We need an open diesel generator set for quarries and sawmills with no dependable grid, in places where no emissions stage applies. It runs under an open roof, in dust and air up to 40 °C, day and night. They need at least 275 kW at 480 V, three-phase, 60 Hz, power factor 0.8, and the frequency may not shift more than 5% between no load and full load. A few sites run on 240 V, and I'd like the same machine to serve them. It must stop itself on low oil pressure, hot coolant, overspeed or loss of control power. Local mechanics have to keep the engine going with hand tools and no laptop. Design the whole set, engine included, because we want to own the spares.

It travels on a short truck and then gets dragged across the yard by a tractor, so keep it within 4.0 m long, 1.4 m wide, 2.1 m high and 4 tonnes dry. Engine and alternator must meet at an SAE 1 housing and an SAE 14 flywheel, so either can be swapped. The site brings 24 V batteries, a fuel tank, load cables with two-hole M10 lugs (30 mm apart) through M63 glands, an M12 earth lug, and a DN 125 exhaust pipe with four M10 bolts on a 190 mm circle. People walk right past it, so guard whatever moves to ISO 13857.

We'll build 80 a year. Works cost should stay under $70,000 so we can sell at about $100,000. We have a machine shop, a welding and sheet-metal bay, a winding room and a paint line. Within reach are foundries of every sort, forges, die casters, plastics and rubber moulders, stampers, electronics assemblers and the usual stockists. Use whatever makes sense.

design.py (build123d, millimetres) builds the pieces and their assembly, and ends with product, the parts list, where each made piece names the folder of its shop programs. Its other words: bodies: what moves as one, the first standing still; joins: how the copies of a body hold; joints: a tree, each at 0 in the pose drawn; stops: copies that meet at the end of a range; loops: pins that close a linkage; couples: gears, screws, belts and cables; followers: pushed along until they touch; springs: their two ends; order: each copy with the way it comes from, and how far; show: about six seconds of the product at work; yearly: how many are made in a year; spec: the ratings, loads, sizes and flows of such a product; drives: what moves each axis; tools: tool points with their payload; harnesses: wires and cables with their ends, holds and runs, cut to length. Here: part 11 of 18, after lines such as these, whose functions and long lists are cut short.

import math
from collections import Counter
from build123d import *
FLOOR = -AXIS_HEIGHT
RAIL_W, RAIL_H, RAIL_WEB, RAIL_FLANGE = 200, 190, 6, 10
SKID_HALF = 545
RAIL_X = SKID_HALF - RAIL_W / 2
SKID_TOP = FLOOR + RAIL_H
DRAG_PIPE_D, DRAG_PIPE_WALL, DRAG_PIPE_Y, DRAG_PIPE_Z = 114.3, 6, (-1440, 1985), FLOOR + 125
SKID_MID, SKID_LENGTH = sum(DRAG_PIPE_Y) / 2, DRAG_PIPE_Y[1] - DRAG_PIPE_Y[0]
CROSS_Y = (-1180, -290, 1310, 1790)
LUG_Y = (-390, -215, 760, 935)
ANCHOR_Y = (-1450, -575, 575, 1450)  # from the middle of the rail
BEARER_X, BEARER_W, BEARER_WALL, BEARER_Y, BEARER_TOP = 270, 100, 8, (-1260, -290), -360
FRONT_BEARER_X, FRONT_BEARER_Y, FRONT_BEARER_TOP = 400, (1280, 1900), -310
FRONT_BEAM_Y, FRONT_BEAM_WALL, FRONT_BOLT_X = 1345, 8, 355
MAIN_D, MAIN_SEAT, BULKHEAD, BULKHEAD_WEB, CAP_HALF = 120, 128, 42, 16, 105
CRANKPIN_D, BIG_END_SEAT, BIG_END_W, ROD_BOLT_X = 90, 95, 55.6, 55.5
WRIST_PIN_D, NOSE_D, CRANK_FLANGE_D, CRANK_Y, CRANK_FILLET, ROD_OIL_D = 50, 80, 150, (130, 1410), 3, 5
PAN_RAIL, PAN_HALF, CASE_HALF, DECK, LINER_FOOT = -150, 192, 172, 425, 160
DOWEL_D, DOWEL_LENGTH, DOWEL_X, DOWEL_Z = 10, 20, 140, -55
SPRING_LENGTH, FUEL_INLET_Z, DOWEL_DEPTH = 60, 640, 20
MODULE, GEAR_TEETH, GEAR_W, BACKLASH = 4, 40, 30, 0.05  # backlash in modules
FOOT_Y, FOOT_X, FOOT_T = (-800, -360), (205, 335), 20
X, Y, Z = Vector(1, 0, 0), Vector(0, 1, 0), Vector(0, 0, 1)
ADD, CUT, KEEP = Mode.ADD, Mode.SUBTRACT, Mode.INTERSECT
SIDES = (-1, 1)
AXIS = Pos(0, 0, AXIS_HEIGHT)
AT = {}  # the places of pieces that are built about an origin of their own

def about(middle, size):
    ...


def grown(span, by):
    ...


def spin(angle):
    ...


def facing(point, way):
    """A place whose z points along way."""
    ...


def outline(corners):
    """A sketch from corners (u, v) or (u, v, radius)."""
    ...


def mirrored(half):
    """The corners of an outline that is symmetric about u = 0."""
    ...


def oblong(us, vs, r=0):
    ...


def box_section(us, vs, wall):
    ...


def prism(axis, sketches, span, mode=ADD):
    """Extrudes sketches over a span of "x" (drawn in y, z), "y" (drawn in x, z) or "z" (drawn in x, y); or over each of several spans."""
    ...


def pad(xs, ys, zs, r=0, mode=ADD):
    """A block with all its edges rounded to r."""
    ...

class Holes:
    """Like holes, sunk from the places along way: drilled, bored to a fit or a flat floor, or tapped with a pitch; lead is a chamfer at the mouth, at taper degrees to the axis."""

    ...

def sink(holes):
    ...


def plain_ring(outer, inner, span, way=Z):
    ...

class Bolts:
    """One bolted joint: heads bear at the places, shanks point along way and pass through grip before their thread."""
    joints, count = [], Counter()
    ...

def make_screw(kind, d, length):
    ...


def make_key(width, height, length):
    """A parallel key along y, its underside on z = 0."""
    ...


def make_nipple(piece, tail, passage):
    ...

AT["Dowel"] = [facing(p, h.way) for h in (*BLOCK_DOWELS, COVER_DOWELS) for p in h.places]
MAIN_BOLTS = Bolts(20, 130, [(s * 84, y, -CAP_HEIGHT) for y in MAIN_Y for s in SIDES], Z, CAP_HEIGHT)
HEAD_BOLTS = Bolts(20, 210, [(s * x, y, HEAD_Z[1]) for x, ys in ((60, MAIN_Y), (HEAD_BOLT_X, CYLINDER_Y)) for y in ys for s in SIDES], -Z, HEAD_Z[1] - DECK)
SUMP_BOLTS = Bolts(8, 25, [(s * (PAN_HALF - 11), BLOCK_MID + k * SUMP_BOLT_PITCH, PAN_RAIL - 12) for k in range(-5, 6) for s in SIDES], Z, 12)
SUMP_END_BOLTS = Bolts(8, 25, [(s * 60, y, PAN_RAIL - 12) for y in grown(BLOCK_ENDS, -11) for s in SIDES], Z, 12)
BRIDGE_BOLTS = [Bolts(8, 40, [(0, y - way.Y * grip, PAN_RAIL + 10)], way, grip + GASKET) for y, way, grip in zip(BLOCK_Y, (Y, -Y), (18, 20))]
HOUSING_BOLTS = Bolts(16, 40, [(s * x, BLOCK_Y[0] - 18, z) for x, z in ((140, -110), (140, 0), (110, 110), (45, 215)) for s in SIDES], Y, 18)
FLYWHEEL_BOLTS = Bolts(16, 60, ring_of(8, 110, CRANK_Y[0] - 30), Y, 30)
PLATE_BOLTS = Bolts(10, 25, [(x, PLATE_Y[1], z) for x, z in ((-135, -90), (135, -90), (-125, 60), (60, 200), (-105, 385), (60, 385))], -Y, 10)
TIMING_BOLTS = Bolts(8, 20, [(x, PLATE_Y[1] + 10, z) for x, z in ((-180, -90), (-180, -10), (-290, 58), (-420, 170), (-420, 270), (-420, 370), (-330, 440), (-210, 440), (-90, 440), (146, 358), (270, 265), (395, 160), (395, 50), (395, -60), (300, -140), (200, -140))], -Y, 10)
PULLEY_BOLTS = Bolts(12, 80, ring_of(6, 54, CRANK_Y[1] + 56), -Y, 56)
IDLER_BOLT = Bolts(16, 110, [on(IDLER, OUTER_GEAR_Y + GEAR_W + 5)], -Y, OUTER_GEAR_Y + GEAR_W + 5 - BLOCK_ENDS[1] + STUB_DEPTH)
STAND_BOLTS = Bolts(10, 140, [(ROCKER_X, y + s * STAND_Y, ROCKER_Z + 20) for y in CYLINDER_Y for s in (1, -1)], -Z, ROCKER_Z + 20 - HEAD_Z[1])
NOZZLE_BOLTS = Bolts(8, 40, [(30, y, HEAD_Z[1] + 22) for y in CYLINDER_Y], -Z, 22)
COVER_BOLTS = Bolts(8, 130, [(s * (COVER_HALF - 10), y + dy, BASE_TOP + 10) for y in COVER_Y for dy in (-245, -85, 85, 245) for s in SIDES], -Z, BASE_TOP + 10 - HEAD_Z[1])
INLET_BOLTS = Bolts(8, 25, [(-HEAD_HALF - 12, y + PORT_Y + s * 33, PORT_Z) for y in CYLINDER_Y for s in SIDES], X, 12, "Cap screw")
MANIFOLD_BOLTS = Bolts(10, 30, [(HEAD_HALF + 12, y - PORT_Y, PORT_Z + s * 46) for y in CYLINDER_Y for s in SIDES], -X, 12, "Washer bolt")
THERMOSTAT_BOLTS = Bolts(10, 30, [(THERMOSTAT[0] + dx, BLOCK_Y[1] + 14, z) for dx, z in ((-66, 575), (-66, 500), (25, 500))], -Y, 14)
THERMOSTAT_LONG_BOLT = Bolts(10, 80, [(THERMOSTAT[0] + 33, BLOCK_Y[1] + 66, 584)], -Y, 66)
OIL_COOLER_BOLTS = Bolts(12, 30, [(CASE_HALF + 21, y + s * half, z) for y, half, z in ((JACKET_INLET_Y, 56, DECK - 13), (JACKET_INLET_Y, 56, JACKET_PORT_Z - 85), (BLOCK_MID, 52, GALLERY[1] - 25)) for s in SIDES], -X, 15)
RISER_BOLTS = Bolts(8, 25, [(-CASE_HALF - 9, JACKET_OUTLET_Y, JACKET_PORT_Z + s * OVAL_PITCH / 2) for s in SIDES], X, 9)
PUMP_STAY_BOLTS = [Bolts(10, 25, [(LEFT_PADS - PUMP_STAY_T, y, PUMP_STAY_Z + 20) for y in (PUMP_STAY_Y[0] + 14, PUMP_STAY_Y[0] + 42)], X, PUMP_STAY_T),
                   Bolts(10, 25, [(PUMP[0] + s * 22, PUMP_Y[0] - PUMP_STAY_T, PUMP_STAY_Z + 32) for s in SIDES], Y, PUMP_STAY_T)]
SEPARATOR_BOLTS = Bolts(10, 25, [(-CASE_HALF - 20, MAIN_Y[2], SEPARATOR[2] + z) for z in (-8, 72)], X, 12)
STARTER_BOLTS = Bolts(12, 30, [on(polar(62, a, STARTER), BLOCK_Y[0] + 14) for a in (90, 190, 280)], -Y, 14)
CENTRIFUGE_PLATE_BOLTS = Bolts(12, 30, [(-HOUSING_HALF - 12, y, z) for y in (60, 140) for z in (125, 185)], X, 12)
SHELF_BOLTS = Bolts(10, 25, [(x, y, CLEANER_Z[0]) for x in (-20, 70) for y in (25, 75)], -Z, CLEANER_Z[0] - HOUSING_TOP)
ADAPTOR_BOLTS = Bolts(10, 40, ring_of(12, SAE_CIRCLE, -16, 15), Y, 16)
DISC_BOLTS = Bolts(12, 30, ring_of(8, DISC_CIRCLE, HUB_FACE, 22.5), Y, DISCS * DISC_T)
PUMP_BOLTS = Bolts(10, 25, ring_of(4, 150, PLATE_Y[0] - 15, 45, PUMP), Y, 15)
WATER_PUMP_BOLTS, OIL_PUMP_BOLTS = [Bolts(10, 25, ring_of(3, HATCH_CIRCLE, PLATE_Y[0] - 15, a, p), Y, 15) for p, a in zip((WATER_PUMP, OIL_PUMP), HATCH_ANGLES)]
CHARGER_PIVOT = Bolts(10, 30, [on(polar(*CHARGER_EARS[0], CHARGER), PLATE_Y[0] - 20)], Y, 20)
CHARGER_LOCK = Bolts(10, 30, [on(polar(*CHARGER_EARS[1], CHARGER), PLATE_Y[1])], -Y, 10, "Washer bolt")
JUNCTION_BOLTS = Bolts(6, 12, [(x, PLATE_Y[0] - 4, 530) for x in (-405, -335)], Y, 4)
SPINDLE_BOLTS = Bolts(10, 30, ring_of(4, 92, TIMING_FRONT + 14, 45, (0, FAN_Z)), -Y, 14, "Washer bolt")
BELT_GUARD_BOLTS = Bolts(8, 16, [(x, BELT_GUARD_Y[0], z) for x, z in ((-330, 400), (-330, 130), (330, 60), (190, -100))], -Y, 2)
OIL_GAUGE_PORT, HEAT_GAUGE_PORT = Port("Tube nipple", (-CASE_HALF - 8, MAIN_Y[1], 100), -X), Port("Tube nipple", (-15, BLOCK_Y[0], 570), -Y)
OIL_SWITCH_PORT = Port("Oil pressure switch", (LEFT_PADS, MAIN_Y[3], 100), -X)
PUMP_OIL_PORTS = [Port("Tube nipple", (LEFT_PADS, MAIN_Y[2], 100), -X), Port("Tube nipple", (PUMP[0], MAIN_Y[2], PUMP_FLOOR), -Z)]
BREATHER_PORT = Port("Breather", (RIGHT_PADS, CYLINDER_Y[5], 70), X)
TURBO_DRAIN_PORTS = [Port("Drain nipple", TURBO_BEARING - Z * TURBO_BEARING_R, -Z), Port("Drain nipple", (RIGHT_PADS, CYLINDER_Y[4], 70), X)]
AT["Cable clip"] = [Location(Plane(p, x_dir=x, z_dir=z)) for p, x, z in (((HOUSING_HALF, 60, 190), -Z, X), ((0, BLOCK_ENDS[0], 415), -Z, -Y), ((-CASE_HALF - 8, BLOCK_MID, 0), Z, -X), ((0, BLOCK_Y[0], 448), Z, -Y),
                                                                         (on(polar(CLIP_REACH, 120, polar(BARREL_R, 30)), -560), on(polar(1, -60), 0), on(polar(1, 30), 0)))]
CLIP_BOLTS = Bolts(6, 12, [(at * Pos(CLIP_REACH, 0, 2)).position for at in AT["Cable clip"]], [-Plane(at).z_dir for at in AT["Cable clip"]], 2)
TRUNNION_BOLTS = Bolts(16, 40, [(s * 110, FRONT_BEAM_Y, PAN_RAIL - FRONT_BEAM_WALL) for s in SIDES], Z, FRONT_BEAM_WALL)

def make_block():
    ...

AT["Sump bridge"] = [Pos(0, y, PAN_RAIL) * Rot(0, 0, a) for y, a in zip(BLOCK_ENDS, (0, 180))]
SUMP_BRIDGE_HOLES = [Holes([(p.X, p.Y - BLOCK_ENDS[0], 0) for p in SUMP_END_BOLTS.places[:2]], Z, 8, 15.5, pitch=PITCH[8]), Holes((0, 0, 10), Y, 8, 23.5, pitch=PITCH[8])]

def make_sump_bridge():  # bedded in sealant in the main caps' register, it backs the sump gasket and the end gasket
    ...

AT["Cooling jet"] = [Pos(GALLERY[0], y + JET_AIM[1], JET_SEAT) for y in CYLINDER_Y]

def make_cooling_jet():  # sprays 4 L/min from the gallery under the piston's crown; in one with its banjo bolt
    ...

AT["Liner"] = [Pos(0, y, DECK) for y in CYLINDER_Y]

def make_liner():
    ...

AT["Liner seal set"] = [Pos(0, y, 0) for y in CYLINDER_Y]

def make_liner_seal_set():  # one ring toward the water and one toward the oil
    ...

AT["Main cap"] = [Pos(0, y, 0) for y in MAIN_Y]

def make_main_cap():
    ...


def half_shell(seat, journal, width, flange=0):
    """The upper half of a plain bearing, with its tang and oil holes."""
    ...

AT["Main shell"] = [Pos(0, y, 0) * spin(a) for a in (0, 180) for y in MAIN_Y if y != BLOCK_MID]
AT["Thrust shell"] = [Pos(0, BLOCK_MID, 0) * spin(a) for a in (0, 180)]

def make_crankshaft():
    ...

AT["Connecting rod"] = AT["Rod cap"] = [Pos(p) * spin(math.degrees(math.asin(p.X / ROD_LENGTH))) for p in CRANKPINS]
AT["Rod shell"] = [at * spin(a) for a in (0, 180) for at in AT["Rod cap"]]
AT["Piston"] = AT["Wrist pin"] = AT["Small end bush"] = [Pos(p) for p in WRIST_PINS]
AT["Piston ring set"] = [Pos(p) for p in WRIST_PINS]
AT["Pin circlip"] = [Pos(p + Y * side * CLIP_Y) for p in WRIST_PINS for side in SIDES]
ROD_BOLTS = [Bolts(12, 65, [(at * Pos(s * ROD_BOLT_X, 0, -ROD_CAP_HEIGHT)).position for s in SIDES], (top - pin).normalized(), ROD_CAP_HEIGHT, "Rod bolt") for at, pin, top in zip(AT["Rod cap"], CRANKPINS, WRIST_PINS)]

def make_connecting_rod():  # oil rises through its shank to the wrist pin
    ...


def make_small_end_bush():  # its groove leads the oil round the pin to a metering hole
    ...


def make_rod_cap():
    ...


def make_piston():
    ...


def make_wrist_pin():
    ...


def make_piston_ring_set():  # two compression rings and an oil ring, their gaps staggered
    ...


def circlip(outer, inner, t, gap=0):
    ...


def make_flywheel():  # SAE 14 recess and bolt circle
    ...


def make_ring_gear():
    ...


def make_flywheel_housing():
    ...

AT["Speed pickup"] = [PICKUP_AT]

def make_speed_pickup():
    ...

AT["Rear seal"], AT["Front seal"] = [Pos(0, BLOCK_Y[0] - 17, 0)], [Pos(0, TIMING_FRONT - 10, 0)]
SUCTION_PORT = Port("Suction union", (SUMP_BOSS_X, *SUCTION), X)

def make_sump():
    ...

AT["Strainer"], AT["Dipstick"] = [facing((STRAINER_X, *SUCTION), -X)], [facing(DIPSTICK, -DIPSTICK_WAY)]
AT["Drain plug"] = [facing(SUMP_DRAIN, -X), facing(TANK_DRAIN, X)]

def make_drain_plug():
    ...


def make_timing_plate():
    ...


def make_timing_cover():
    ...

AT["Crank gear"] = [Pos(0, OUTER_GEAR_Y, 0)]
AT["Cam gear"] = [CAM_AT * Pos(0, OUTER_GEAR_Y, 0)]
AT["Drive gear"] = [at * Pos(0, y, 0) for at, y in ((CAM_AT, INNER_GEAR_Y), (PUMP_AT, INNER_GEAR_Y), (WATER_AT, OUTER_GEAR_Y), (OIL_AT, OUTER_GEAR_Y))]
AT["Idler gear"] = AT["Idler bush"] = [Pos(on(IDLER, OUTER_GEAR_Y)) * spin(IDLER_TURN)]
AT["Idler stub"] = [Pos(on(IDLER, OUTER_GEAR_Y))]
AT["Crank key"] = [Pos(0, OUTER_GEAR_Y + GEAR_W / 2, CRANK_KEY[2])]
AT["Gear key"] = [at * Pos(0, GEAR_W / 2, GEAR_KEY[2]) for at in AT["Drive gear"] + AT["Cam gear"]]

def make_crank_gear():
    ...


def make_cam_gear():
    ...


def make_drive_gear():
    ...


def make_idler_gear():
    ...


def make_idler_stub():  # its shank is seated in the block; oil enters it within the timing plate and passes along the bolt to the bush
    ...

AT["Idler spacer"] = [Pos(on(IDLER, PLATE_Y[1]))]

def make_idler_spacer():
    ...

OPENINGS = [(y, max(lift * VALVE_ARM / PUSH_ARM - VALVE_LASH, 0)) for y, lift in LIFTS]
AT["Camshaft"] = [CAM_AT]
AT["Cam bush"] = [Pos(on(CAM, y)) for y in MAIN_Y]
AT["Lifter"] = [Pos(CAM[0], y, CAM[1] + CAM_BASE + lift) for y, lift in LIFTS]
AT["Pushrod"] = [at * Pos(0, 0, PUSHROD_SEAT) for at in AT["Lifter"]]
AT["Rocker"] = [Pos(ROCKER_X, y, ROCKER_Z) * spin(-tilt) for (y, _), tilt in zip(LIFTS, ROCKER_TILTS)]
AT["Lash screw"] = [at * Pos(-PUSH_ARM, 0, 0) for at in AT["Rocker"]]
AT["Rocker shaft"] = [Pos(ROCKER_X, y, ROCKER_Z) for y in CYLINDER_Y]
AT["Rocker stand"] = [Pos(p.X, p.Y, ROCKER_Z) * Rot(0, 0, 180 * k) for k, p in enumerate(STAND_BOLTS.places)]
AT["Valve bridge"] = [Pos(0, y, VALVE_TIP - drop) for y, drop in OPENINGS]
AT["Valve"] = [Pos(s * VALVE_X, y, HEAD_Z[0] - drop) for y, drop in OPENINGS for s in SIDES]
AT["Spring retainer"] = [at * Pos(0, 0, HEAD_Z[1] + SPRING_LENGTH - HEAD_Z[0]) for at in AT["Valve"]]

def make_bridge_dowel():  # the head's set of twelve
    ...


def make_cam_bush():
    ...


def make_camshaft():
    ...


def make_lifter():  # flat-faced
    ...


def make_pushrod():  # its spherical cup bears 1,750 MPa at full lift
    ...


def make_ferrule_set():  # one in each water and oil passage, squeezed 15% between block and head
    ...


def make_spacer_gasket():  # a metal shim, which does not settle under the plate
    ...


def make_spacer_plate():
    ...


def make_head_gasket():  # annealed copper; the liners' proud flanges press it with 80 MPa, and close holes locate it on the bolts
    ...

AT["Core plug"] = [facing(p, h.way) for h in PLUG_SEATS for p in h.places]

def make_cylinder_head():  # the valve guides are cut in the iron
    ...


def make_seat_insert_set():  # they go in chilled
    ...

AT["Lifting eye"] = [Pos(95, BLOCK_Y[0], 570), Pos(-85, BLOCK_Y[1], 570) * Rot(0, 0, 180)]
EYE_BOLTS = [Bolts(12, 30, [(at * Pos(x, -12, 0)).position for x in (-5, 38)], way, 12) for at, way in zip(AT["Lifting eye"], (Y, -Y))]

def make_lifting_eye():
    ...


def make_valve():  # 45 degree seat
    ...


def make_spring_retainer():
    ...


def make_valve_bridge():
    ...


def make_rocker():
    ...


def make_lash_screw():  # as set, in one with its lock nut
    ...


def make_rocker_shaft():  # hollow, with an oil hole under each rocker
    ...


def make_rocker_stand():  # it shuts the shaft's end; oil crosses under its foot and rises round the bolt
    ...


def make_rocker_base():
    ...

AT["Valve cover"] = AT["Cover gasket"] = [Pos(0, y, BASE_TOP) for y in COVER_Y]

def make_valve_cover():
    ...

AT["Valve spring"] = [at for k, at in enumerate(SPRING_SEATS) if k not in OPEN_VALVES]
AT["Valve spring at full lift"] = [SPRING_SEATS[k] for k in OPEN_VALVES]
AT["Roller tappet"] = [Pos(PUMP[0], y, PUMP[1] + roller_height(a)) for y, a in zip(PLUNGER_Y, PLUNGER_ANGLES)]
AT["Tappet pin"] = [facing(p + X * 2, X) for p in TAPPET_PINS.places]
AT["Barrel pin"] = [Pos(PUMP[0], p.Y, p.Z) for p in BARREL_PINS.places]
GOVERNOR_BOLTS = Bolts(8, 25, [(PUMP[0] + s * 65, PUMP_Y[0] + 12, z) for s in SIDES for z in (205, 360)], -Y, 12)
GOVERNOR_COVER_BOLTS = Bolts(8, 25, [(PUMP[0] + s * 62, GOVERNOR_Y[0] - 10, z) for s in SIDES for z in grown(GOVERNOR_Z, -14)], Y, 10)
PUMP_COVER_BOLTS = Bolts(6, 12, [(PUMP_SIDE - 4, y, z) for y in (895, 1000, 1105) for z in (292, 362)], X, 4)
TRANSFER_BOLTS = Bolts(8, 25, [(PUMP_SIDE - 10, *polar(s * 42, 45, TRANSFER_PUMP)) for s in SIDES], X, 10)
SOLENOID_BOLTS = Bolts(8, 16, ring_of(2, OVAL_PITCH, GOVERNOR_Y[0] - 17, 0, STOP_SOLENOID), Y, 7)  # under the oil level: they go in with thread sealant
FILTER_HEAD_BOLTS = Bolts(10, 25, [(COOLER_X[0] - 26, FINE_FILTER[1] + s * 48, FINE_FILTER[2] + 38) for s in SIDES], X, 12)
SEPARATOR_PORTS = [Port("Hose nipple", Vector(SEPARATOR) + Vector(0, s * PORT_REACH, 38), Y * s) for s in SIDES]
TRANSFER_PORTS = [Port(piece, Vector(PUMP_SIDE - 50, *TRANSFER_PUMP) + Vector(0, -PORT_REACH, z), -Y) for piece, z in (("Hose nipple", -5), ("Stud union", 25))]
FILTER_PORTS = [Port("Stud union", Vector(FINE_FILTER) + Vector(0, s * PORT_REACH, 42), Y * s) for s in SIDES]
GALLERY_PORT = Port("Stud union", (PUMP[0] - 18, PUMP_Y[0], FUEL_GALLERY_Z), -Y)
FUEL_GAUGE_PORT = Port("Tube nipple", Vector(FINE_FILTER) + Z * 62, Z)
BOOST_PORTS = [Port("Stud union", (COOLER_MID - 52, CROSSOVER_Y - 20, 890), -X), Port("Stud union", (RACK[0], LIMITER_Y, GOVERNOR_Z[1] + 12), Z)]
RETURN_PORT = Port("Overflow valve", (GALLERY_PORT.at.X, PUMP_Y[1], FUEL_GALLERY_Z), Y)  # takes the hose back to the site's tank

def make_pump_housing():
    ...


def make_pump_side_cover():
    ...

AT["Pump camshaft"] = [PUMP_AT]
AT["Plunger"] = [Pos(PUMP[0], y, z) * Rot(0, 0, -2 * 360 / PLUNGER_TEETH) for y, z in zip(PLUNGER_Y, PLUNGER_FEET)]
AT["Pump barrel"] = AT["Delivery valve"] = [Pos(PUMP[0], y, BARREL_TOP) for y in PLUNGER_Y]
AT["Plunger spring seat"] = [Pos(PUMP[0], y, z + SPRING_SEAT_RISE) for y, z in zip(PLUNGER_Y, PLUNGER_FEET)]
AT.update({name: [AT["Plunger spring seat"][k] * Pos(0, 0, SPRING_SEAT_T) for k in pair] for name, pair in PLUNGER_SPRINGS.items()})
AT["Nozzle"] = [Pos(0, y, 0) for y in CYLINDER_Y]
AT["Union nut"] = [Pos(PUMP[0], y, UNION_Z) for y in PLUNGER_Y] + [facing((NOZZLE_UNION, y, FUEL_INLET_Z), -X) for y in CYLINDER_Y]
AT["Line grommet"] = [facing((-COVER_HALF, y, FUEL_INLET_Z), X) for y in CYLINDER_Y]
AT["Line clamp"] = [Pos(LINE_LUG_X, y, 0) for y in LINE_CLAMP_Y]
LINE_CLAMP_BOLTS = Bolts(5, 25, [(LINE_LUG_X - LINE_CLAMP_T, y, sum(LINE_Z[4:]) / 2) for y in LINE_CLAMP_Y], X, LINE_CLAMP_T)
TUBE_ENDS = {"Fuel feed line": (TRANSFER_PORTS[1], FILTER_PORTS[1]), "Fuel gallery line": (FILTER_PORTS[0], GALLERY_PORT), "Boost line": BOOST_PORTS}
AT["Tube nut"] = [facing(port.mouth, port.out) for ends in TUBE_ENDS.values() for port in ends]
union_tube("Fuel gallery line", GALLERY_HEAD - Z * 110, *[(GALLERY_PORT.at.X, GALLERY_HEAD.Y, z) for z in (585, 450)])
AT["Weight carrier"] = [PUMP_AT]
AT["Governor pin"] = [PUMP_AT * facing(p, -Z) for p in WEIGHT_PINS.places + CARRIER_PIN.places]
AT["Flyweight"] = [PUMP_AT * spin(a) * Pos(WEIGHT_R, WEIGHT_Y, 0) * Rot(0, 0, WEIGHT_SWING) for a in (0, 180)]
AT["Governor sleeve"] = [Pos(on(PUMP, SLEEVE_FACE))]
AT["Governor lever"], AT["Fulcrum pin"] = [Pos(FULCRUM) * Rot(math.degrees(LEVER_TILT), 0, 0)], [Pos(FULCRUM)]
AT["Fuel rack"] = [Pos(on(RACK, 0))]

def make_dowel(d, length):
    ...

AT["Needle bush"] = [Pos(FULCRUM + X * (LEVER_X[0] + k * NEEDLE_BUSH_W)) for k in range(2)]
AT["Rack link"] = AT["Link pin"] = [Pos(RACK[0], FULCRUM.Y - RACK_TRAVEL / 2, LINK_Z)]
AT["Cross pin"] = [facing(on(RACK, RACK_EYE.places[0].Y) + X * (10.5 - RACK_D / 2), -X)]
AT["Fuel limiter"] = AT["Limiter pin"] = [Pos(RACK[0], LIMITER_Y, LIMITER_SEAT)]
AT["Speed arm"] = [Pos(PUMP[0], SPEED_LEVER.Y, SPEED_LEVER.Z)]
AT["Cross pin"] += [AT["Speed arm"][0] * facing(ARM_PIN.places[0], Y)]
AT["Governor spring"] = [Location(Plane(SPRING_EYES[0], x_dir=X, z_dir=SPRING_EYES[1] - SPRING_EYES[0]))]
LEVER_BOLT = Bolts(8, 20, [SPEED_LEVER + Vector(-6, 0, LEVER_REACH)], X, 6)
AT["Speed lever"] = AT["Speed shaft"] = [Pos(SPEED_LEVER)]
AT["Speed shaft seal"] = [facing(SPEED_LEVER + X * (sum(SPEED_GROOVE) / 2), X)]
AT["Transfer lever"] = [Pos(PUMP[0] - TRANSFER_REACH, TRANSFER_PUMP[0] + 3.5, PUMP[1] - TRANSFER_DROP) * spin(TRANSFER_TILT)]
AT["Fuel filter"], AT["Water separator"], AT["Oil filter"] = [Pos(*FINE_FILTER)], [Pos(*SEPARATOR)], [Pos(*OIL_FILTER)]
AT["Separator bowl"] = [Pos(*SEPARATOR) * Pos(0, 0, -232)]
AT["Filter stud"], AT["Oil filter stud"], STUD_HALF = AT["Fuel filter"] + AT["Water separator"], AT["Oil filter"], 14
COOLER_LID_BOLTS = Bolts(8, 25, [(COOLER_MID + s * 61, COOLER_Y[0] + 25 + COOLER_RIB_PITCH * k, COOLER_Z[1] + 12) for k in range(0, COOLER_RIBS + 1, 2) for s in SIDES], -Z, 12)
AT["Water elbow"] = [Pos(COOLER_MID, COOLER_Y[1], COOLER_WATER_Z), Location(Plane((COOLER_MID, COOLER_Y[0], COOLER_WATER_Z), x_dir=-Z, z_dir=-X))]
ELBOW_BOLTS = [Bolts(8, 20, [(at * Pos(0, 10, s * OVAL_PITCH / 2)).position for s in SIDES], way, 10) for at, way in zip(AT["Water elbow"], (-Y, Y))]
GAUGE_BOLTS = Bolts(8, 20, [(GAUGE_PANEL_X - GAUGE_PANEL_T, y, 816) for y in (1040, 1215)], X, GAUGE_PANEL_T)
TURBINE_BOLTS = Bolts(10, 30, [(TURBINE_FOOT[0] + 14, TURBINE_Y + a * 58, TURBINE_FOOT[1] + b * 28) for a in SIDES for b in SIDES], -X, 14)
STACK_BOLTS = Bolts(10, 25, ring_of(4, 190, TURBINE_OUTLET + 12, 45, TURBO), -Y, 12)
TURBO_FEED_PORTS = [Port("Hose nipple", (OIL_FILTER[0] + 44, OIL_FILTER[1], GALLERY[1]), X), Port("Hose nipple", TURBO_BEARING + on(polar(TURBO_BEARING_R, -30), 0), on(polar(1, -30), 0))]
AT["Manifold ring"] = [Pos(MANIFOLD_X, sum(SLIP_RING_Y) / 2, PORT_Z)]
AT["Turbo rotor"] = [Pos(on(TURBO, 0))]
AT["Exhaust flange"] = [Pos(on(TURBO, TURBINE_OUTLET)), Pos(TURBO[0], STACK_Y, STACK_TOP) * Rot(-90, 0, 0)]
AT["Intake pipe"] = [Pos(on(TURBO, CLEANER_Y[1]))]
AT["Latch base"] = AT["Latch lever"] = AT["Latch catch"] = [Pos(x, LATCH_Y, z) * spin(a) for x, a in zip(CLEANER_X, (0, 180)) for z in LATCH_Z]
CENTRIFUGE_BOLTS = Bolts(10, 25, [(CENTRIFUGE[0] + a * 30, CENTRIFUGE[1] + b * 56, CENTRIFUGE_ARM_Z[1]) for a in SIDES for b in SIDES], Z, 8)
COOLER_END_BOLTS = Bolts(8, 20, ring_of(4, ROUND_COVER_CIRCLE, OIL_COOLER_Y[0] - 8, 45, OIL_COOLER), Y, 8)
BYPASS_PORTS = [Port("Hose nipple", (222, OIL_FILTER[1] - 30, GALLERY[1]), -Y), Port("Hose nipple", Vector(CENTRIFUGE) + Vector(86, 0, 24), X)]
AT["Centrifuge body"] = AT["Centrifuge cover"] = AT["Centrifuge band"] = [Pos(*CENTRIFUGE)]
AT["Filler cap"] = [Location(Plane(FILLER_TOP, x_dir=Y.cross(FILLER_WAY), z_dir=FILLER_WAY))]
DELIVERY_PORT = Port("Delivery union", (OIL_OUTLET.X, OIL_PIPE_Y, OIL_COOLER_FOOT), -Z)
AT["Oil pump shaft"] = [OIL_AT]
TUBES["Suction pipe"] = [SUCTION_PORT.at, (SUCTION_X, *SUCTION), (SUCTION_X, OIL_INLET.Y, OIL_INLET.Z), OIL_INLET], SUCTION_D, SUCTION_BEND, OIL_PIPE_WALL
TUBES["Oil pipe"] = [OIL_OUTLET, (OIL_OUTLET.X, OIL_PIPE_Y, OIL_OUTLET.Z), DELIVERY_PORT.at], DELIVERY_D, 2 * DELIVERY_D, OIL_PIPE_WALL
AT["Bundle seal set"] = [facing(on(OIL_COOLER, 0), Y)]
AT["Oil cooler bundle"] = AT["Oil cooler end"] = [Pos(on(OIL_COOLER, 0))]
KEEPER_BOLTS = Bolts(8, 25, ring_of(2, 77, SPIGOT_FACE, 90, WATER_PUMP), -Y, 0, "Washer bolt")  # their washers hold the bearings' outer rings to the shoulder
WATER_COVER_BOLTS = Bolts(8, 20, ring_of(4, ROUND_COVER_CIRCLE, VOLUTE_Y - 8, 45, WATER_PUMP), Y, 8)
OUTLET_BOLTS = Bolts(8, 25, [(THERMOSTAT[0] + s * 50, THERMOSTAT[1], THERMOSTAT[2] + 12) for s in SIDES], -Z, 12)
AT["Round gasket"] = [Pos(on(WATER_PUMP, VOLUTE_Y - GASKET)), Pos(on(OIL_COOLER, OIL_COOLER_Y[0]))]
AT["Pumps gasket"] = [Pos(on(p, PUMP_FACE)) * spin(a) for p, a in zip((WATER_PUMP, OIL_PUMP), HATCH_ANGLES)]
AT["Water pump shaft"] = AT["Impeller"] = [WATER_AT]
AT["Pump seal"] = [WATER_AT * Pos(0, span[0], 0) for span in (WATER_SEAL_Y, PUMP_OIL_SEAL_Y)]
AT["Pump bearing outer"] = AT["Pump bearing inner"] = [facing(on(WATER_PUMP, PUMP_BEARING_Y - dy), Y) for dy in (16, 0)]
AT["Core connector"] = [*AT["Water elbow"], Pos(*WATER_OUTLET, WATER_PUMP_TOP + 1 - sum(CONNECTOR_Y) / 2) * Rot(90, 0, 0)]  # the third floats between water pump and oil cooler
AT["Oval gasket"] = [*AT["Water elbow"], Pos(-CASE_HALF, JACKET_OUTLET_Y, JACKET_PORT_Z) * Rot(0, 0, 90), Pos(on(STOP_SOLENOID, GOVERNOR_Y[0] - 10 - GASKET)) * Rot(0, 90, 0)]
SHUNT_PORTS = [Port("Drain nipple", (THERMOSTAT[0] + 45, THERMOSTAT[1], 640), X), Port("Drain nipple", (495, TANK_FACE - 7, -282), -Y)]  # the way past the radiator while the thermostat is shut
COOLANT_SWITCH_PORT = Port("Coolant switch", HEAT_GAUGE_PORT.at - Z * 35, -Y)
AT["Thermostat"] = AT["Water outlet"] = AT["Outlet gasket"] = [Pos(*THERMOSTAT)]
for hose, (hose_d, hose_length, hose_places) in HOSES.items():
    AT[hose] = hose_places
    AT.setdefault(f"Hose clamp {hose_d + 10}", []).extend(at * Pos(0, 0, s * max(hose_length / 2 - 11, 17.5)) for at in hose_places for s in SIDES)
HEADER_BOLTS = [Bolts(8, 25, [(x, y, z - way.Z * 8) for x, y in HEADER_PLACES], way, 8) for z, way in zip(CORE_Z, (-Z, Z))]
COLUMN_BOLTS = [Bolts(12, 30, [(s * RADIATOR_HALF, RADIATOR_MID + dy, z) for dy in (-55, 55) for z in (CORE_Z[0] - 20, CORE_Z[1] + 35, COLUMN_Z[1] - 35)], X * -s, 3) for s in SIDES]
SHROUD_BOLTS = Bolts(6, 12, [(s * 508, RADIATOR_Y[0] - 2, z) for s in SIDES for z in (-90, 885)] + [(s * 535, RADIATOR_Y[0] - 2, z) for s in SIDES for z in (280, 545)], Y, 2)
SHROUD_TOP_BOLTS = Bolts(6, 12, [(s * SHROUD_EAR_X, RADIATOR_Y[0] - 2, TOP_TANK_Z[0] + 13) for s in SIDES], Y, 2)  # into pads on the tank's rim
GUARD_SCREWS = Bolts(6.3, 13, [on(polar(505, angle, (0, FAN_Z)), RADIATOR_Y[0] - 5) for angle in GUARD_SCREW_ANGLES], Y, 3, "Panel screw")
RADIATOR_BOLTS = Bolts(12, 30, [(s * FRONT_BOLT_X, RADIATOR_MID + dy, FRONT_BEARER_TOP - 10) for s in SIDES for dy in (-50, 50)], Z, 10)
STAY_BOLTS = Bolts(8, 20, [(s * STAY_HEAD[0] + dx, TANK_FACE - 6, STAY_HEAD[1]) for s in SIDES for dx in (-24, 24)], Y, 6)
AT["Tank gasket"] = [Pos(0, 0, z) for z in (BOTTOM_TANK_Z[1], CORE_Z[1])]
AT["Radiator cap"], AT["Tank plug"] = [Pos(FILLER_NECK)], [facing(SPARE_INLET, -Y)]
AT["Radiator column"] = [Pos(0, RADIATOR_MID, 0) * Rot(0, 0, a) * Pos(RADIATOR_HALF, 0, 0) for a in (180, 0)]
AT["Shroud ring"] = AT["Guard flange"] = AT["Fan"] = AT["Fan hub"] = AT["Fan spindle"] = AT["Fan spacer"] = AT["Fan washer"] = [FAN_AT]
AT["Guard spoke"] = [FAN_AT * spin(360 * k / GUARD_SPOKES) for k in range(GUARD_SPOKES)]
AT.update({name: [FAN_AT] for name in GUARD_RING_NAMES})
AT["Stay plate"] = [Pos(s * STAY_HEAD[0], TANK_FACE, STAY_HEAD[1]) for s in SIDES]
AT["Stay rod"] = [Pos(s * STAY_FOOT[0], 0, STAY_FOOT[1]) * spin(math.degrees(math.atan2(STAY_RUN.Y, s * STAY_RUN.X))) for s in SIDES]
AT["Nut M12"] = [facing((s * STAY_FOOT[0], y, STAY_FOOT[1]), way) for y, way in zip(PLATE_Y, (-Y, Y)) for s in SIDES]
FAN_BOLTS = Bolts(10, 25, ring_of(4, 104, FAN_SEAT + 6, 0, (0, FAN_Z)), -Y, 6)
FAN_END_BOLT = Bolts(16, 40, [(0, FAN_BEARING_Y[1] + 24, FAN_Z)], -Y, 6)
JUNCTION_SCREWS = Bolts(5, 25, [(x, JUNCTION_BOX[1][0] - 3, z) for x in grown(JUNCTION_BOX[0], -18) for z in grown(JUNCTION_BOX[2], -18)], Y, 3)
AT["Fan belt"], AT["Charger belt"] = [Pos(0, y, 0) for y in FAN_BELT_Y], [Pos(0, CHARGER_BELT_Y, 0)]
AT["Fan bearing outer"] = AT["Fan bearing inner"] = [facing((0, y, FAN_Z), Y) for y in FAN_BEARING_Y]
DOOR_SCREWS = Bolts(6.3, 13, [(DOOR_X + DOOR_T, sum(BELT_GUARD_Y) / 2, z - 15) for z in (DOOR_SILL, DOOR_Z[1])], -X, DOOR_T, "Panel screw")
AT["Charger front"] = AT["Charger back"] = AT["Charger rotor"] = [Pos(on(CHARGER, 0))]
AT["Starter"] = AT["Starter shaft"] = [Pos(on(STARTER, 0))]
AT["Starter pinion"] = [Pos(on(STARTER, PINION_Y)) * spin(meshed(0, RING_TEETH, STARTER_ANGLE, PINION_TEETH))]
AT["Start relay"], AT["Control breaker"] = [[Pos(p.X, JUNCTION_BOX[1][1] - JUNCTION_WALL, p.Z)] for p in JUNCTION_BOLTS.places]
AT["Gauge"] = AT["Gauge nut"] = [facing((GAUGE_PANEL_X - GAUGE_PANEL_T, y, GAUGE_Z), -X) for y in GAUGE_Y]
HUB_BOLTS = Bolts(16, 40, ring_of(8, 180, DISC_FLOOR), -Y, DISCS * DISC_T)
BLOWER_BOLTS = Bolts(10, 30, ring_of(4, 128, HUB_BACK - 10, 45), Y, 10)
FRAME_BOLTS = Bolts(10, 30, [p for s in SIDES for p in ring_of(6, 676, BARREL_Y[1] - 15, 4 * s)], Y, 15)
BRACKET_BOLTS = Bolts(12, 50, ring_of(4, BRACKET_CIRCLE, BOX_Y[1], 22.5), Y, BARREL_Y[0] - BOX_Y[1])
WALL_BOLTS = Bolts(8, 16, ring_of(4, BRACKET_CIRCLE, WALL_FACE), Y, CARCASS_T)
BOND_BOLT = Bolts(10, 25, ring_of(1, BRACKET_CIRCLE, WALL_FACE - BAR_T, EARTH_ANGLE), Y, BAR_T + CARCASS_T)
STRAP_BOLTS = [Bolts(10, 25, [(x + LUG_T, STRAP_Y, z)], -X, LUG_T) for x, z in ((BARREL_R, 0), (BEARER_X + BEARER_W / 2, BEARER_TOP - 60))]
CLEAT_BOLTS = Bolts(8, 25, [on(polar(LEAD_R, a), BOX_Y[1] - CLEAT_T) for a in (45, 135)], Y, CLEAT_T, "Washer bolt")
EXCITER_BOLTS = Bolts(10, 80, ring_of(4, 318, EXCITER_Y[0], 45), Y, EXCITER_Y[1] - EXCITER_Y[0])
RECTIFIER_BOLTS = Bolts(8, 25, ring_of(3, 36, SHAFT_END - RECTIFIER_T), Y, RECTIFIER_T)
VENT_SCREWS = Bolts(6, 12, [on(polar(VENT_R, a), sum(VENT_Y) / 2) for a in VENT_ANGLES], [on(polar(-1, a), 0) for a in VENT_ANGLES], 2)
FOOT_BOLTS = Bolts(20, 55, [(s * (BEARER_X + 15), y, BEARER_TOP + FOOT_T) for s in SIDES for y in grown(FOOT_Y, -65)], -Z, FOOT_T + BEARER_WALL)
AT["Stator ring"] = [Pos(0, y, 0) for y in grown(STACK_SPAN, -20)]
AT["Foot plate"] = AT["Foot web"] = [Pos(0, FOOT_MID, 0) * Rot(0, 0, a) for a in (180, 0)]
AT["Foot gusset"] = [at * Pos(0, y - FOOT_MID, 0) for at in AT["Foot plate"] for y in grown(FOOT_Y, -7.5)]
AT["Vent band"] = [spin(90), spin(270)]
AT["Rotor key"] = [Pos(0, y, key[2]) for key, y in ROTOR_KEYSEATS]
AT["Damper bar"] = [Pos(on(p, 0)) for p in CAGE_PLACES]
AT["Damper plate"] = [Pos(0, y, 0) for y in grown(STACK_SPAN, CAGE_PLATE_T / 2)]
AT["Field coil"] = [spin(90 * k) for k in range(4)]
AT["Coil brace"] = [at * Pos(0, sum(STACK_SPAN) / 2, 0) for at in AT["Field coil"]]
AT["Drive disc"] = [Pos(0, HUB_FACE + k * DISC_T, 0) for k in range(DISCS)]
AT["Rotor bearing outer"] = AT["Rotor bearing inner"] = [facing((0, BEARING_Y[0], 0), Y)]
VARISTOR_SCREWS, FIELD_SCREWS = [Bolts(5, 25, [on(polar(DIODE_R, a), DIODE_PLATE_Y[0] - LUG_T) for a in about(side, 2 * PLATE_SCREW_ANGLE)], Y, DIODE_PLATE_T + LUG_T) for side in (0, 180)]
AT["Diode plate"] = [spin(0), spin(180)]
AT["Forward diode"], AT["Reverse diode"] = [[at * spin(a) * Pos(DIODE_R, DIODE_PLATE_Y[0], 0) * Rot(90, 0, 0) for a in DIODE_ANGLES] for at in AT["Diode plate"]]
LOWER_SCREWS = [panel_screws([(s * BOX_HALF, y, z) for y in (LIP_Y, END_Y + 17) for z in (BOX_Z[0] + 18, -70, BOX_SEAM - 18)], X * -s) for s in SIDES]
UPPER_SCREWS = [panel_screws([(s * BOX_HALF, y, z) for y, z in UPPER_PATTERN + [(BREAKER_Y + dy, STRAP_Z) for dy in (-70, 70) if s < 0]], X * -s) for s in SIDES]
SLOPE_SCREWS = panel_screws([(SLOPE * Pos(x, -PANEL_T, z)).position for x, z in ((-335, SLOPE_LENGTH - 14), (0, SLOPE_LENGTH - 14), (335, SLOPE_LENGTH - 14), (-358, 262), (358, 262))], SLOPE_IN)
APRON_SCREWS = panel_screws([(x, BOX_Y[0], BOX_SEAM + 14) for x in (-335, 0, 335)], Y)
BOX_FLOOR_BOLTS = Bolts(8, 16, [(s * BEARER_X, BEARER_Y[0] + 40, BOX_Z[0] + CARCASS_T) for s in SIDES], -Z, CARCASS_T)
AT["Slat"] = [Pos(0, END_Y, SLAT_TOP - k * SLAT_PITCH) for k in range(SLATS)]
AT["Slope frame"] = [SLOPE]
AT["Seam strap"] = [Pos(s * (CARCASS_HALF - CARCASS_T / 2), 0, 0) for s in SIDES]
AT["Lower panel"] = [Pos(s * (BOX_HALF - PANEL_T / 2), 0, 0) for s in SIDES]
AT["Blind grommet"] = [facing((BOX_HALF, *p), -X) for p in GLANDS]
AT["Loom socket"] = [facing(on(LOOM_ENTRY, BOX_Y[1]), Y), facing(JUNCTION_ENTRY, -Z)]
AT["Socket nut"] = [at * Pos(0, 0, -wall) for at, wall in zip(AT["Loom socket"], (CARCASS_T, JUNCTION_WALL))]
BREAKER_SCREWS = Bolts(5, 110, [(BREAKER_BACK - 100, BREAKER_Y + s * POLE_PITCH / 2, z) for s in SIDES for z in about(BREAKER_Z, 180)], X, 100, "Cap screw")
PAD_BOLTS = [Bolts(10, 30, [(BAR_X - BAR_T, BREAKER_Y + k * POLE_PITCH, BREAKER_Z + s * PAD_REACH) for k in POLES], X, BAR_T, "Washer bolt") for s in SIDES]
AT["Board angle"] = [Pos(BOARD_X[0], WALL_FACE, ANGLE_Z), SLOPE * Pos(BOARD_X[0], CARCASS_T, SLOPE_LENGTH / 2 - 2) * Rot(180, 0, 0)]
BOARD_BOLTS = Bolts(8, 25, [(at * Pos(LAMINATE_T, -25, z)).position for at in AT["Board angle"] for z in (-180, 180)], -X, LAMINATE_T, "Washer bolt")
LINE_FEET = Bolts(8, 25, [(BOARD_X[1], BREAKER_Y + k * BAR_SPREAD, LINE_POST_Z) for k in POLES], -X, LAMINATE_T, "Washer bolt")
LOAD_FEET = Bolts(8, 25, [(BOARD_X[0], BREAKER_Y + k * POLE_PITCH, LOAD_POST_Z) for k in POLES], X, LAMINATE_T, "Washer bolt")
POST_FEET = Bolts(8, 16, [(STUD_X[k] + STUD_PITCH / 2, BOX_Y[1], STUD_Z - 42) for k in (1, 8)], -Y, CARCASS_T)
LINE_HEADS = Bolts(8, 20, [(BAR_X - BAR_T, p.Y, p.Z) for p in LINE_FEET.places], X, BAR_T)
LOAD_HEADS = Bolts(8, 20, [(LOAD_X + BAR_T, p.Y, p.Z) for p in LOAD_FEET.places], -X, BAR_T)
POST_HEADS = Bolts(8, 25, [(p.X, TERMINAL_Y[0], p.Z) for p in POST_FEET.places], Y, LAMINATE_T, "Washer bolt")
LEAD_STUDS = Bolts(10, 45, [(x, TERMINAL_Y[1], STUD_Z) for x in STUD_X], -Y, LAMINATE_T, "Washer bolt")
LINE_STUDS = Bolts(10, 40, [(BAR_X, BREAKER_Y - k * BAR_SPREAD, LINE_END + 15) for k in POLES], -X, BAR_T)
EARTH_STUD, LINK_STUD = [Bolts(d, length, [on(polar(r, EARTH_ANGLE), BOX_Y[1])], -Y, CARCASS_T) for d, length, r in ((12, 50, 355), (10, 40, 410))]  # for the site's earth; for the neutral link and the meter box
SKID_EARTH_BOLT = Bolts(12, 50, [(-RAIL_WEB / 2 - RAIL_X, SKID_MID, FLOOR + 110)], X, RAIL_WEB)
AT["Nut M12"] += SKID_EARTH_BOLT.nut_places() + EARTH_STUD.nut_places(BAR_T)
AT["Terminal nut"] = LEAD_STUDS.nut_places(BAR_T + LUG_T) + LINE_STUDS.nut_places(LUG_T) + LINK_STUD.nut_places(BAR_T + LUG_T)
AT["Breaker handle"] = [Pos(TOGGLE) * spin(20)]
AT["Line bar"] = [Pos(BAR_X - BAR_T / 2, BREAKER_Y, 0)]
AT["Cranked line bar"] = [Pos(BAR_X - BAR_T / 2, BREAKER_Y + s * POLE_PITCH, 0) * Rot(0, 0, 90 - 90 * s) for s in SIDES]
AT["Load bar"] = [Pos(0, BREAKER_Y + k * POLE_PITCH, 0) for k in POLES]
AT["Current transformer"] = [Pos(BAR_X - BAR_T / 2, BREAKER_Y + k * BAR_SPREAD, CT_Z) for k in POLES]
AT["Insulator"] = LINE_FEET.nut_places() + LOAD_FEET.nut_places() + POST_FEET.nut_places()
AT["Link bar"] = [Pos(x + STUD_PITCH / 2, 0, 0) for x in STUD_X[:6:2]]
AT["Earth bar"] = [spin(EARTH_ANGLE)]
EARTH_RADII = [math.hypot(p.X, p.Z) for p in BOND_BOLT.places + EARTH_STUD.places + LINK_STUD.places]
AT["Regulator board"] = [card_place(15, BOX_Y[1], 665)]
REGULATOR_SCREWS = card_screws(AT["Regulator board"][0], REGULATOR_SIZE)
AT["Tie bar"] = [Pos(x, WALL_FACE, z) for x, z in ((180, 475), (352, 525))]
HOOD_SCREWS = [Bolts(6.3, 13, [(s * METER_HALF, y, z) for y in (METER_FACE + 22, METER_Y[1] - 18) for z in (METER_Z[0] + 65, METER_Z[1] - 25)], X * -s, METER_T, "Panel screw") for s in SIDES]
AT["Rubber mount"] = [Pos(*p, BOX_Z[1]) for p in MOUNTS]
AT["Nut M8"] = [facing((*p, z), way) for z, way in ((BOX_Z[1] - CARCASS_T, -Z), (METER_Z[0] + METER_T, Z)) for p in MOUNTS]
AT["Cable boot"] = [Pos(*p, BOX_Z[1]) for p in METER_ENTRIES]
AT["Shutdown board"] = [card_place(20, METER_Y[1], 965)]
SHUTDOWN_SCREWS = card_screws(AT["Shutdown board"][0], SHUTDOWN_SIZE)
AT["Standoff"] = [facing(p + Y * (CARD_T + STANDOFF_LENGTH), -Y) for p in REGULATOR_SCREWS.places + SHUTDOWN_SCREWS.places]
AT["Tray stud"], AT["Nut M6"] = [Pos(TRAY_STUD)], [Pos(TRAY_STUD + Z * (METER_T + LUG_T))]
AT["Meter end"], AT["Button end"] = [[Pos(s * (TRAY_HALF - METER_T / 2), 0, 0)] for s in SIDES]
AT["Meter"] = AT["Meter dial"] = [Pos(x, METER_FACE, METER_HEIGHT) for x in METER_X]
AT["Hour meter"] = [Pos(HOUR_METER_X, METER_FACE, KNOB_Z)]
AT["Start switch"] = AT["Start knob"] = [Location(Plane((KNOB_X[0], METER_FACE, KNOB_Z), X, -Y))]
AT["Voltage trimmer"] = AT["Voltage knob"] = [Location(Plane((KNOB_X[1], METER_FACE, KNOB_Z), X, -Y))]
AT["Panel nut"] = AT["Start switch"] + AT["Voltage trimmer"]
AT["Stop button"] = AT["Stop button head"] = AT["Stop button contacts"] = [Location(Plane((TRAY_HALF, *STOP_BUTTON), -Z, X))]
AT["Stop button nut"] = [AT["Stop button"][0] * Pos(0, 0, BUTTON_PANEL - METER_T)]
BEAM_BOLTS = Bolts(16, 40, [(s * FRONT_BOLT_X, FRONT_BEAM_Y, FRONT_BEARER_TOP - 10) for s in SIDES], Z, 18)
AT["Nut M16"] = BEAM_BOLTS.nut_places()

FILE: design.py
def beam_section():
    return outline(mirrored([(RAIL_W / 2, 0), (RAIL_W / 2, RAIL_FLANGE), (RAIL_WEB / 2, RAIL_FLANGE), (RAIL_WEB / 2, RAIL_H - RAIL_FLANGE), (RAIL_W / 2, RAIL_H - RAIL_FLANGE), (RAIL_W / 2, RAIL_H)]))


AT["Rail"] = [Pos(0, SKID_MID, FLOOR) * Rot(0, 0, a) * Pos(RAIL_X, 0, 0) for a in (180, 0)]


RAIL_END, RAIL_NOSE = SKID_LENGTH / 2, (170, 80)  # the nose rises by the second over the length of the first
RAIL_TRIM = [[(RAIL_W / 2 + 30, s * (RAIL_END - 285)), (25, s * (RAIL_END - 180), 12), (25, s * (RAIL_END + 30)), (RAIL_W / 2 + 30, s * (RAIL_END + 30))] for s in SIDES]


def rail_holes():
    saddles = [Holes((-RAIL_W / 2, s * RAIL_END, DRAG_PIPE_Z - FLOOR), X, DRAG_PIPE_D, RAIL_W, bored=True) for s in SIDES]
    return [*saddles, Holes([(55, y, 0) for y in ANCHOR_Y], Z, 22, RAIL_FLANGE + 1), *SKID_EARTH_BOLT.cleared(AT["Rail"][0])]


def make_rail():
    with BuildPart() as rail:
        prism("y", beam_section(), about(0, SKID_LENGTH))
        prism("z", [outline(corners) for corners in RAIL_TRIM], (RAIL_H - RAIL_FLANGE, RAIL_H), CUT)
        prism("x", [outline([(s * (RAIL_END - RAIL_NOSE[0]), 0), (s * RAIL_END, 0), (s * RAIL_END, RAIL_NOSE[1])]) for s in SIDES], about(0, RAIL_W), CUT)
        sink(rail_holes())
    return rail.part


AT["Cross member"] = [Pos(0, y, FLOOR) for y in CROSS_Y]
CROSS_SPAN, COPE = about(0, 2 * RAIL_X - RAIL_WEB), RAIL_FLANGE + 0.5


def make_cross_member():
    with BuildPart() as member:
        prism("x", beam_section(), CROSS_SPAN)
        prism("y", [oblong((s * (SKID_HALF - RAIL_W), s * RAIL_X), about(z, 2 * COPE)) for s in SIDES for z in (0, RAIL_H)], about(0, RAIL_W), CUT)
    return member.part


AT["Drag pipe"] = [Pos(0, y, DRAG_PIPE_Z) for y in DRAG_PIPE_Y]
AT["Nose plate"] = [at * Pos(s * (SKID_HALF + 4), 0, 0) * Rot(0, 0, a) for s in SIDES for at, a in zip(AT["Drag pipe"], (0, 180))]


def make_drag_pipe():
    return plain_ring(DRAG_PIPE_D, DRAG_PIPE_D - 2 * DRAG_PIPE_WALL, about(0, 2 * SKID_HALF), X)


def make_nose_plate():
    with BuildPart() as plate:
        prism("x", outline([(-64, -64, 63), (130, -64, 6), (130, 30, 6), (30, 64, 60), (-64, 64, 63)]), (-4, 4))
    return plate.part


AT["Rail lug"] = [Pos(0, y, FLOOR + RAIL_FLANGE) * Rot(0, 0, a) * Pos(RAIL_X + RAIL_WEB / 2, 0, 0) for a in (180, 0) for y in LUG_Y]


def make_rail_lug():
    with BuildPart() as lug:
        prism("y", outline([(0, 0), (94, 0), (94, 8), (0, 42)]), (-5, 5))
    return lug.part


AT["Deck strip"] = [Pos(0, (CROSS_Y[0] + CROSS_Y[1]) / 2, SKID_TOP - RAIL_FLANGE / 2) * spin(a) for a in (180, 0)]


def make_deck_strip():
    edge = SKID_HALF - RAIL_W
    with BuildPart() as strip:
        prism("z", oblong((BEARER_X - BEARER_W / 2 - 10, edge), about(0, CROSS_Y[1] - CROSS_Y[0] - RAIL_W)) - [oblong((edge - 60, edge + 20), about(y, 70), 6) for y in (-150, 285)], about(0, RAIL_FLANGE))
    return strip.part


AT["Bearer"] = [Pos(s * BEARER_X, 0, 0) for s in SIDES]
FOOT_SLOTS = [((-26, 26), about(p.Y, 22), 10.9) for p in FOOT_BOLTS.places[:2]]


def bearer_holes():
    return [h for joint in (BOX_FLOOR_BOLTS, STRAP_BOLTS[1]) for h in joint.tapped(AT["Bearer"][1])]


def make_bearer():
    with BuildPart() as bearer:
        prism("y", box_section(about(0, BEARER_W), (SKID_TOP, BEARER_TOP), BEARER_WALL), BEARER_Y)
        prism("z", [oblong(*slot) for slot in FOOT_SLOTS], (BEARER_TOP - BEARER_WALL, BEARER_TOP), CUT)
        sink(bearer_holes())
    return bearer.part


AT["Nut bar"] = [Pos(s * (BEARER_X + 15), 0, 0) for s in SIDES]


def make_nut_bar():
    with BuildPart() as bar:
        pad((-20, 20), (FOOT_Y[0], BEARER_Y[1]), (BEARER_TOP - BEARER_WALL - 25, BEARER_TOP - BEARER_WALL))
        FOOT_BOLTS.tap(AT["Nut bar"][0])
    return bar.part


AT["Bearer end"] = [Pos(0, BEARER_Y[0] - 5, 0) * Rot(0, 0, a) for a in (180, 0)]


def make_bearer_end():
    with BuildPart() as end:
        prism("y", outline([(175, SKID_TOP), (405, SKID_TOP), (405, SKID_TOP + 45), (340, BEARER_TOP - 2), (175, BEARER_TOP - 2)]), (-5, 5))
    return end.part


CHANNEL_LEG, CHANNEL_WALL = 80, 10
SOCKET_HOLES = Holes([(p.X, p.Y, FRONT_BEARER_TOP - 1) for p in TRUNNION_BOLTS.places], Z, 40, FRONT_BEAM_WALL + 2)  # a socket reaches the engine's bolts through these


def front_bearer(side):
    back, toe, zs = side * FRONT_BEARER_X, side * (FRONT_BEARER_X - CHANNEL_LEG), (SKID_TOP, FRONT_BEARER_TOP)
    with BuildPart() as bearer:
        prism("y", oblong((toe, back), zs) - oblong((toe, back - side * CHANNEL_WALL), grown(zs, -CHANNEL_WALL)), FRONT_BEARER_Y)
        BEAM_BOLTS.clear()
        RADIATOR_BOLTS.clear()
    return bearer.part


def make_left_front_bearer():
    return front_bearer(-1)


def make_right_front_bearer():
    return front_bearer(1)


def make_front_beam():
    with BuildPart() as beam:
        prism("x", box_section(about(FRONT_BEAM_Y, 80), (FRONT_BEARER_TOP, PAN_RAIL), FRONT_BEAM_WALL), about(0, 2 * FRONT_BEARER_X))
        TRUNNION_BOLTS.clear()
        sink([SOCKET_HOLES])
        BEAM_BOLTS.clear()
    return beam.part


# ======================================================================== Assembly


def placed(piece, places):
    return [Part(piece.wrapped.Moved((AXIS * at).wrapped)) for at in places]


def screws(kind, d, length):
    joints = [j for j in Bolts.joints if (j.kind, j.d, j.length) == (kind, d, length)]
    return placed(make_screw(kind, d, length), [facing(p, -way) for j in joints for p, way in zip(j.places, j.ways)])


if __name__ == "__main__":
    assembly = Compound(children=[
        AXIS * make_block(),  # Block-1
        *placed(make_sump_bridge(), AT["Sump bridge"]),  # Sump bridge
        *placed(make_dowel(DOWEL_D, DOWEL_LENGTH), AT["Dowel"]),  # Dowel
        *placed(make_cooling_jet(), AT["Cooling jet"]),  # Cooling jet
        *placed(make_liner(), AT["Liner"]),  # Liner
        *placed(make_liner_seal_set(), AT["Liner seal set"]),  # Liner seal set
        *placed(make_main_cap(), AT["Main cap"]),  # Main cap
        *placed(half_shell(MAIN_SEAT, MAIN_D, 40), AT["Main shell"]),  # Main shell
        *placed(half_shell(MAIN_SEAT, MAIN_D, 49.8, 146), AT["Thrust shell"]),  # Thrust shell
        AXIS * make_crankshaft(),  # Crankshaft-1
        *placed(half_shell(BIG_END_SEAT, CRANKPIN_D, 50), AT["Rod shell"]),  # Rod shell
        *placed(make_small_end_bush(), AT["Small end bush"]),  # Small end bush
        *placed(make_connecting_rod(), AT["Connecting rod"]),  # Connecting rod
        *placed(make_rod_cap(), AT["Rod cap"]),  # Rod cap
        *placed(make_piston(), AT["Piston"]),  # Piston
        *placed(make_wrist_pin(), AT["Wrist pin"]),  # Wrist pin
        *placed(make_piston_ring_set(), AT["Piston ring set"]),  # Piston ring set
        *placed(circlip(53, 45, 2), AT["Pin circlip"]),  # Pin circlip
        AXIS * make_flywheel(),  # Flywheel-1
        AXIS * make_ring_gear(),  # Ring gear-1
        AXIS * make_flywheel_housing(),  # Flywheel housing-1
        *placed(make_speed_pickup(), AT["Speed pickup"]),  # Speed pickup
        *placed(plain_ring(CRANK_FLANGE_D + 30, CRANK_FLANGE_D, (0, 15), Y), AT["Rear seal"]),  # Rear seal
        *placed(plain_ring(NOSE_D + 20, NOSE_D, (0, 10), Y), AT["Front seal"]),  # Front seal
        AXIS * make_sump(),  # Sump-1
        *placed(make_drain_plug(), AT["Drain plug"]),  # Drain plug
        AXIS * make_timing_plate(),  # Timing plate-1
        AXIS * make_timing_cover(),  # Timing cover-1
        *placed(make_key(12, 8, 28), AT["Crank key"]),  # Crank key
        *placed(make_key(8, 7, 25), AT["Gear key"]),  # Gear key
        *placed(plain_ring(44, 40, (0, GEAR_W), Y), AT["Idler bush"]),  # Idler bush
        *placed(make_crank_gear(), AT["Crank gear"]),  # Crank gear
        *placed(make_cam_gear(), AT["Cam gear"]),  # Cam gear
        *placed(make_drive_gear(), AT["Drive gear"]),  # Drive gear
        *placed(make_idler_gear(), AT["Idler gear"]),  # Idler gear
        *placed(make_idler_stub(), AT["Idler stub"]),  # Idler stub
        *placed(make_idler_spacer(), AT["Idler spacer"]),  # Idler spacer
        AXIS * make_bridge_dowel(),  # Bridge dowel-1
        *placed(make_cam_bush(), AT["Cam bush"]),  # Cam bush
        *placed(make_camshaft(), AT["Camshaft"]),  # Camshaft
        *placed(make_lifter(), AT["Lifter"]),  # Lifter
        *placed(make_pushrod(), AT["Pushrod"]),  # Pushrod
        AXIS * make_spacer_plate(),  # Spacer plate-1
        AXIS * make_spacer_gasket(),  # Spacer gasket-1
        AXIS * make_head_gasket(),  # Head gasket-1
        AXIS * make_ferrule_set(),  # Ferrule set-1
        AXIS * make_seat_insert_set(),  # Seat insert set-1
        AXIS * make_cylinder_head(),  # Cylinder head-1
        *placed(make_lifting_eye(), AT["Lifting eye"]),  # Lifting eye
        *placed(make_valve(), AT["Valve"]),  # Valve
        *placed(make_spring_retainer(), AT["Spring retainer"]),  # Spring retainer
        *placed(make_valve_bridge(), AT["Valve bridge"]),  # Valve bridge
        *placed(make_rocker(), AT["Rocker"]),  # Rocker
        *placed(make_lash_screw(), AT["Lash screw"]),  # Lash screw
        *placed(make_rocker_shaft(), AT["Rocker shaft"]),  # Rocker shaft
        *placed(make_rocker_stand(), AT["Rocker stand"]),  # Rocker stand
        AXIS * make_rocker_base(),  # Rocker base-1
        *placed(make_valve_cover(), AT["Valve cover"]),  # Valve cover
        *placed(plain_ring(32, 24, (0, SPRING_LENGTH)), AT["Valve spring"]),  # Valve spring

        *placed(plain_ring(32, 24, (0, SPRING_LENGTH - max(drop for _, drop in OPENINGS))), AT["Valve spring at full lift"]),  # Valve spring at full lift
        *placed(make_nipple("Hose nipple", 17, 7), AT["Hose nipple"]),  # Hose nipple
        *placed(make_nipple("Tube nipple", 11, 3), AT["Tube nipple"]),  # Tube nipple
        *placed(make_nipple("Stud union", 14, 6), AT["Stud union"]),  # Stud union
        AXIS * make_pump_housing(),  # Pump housing-1
        AXIS * make_pump_side_cover(),  # Pump side cover-1
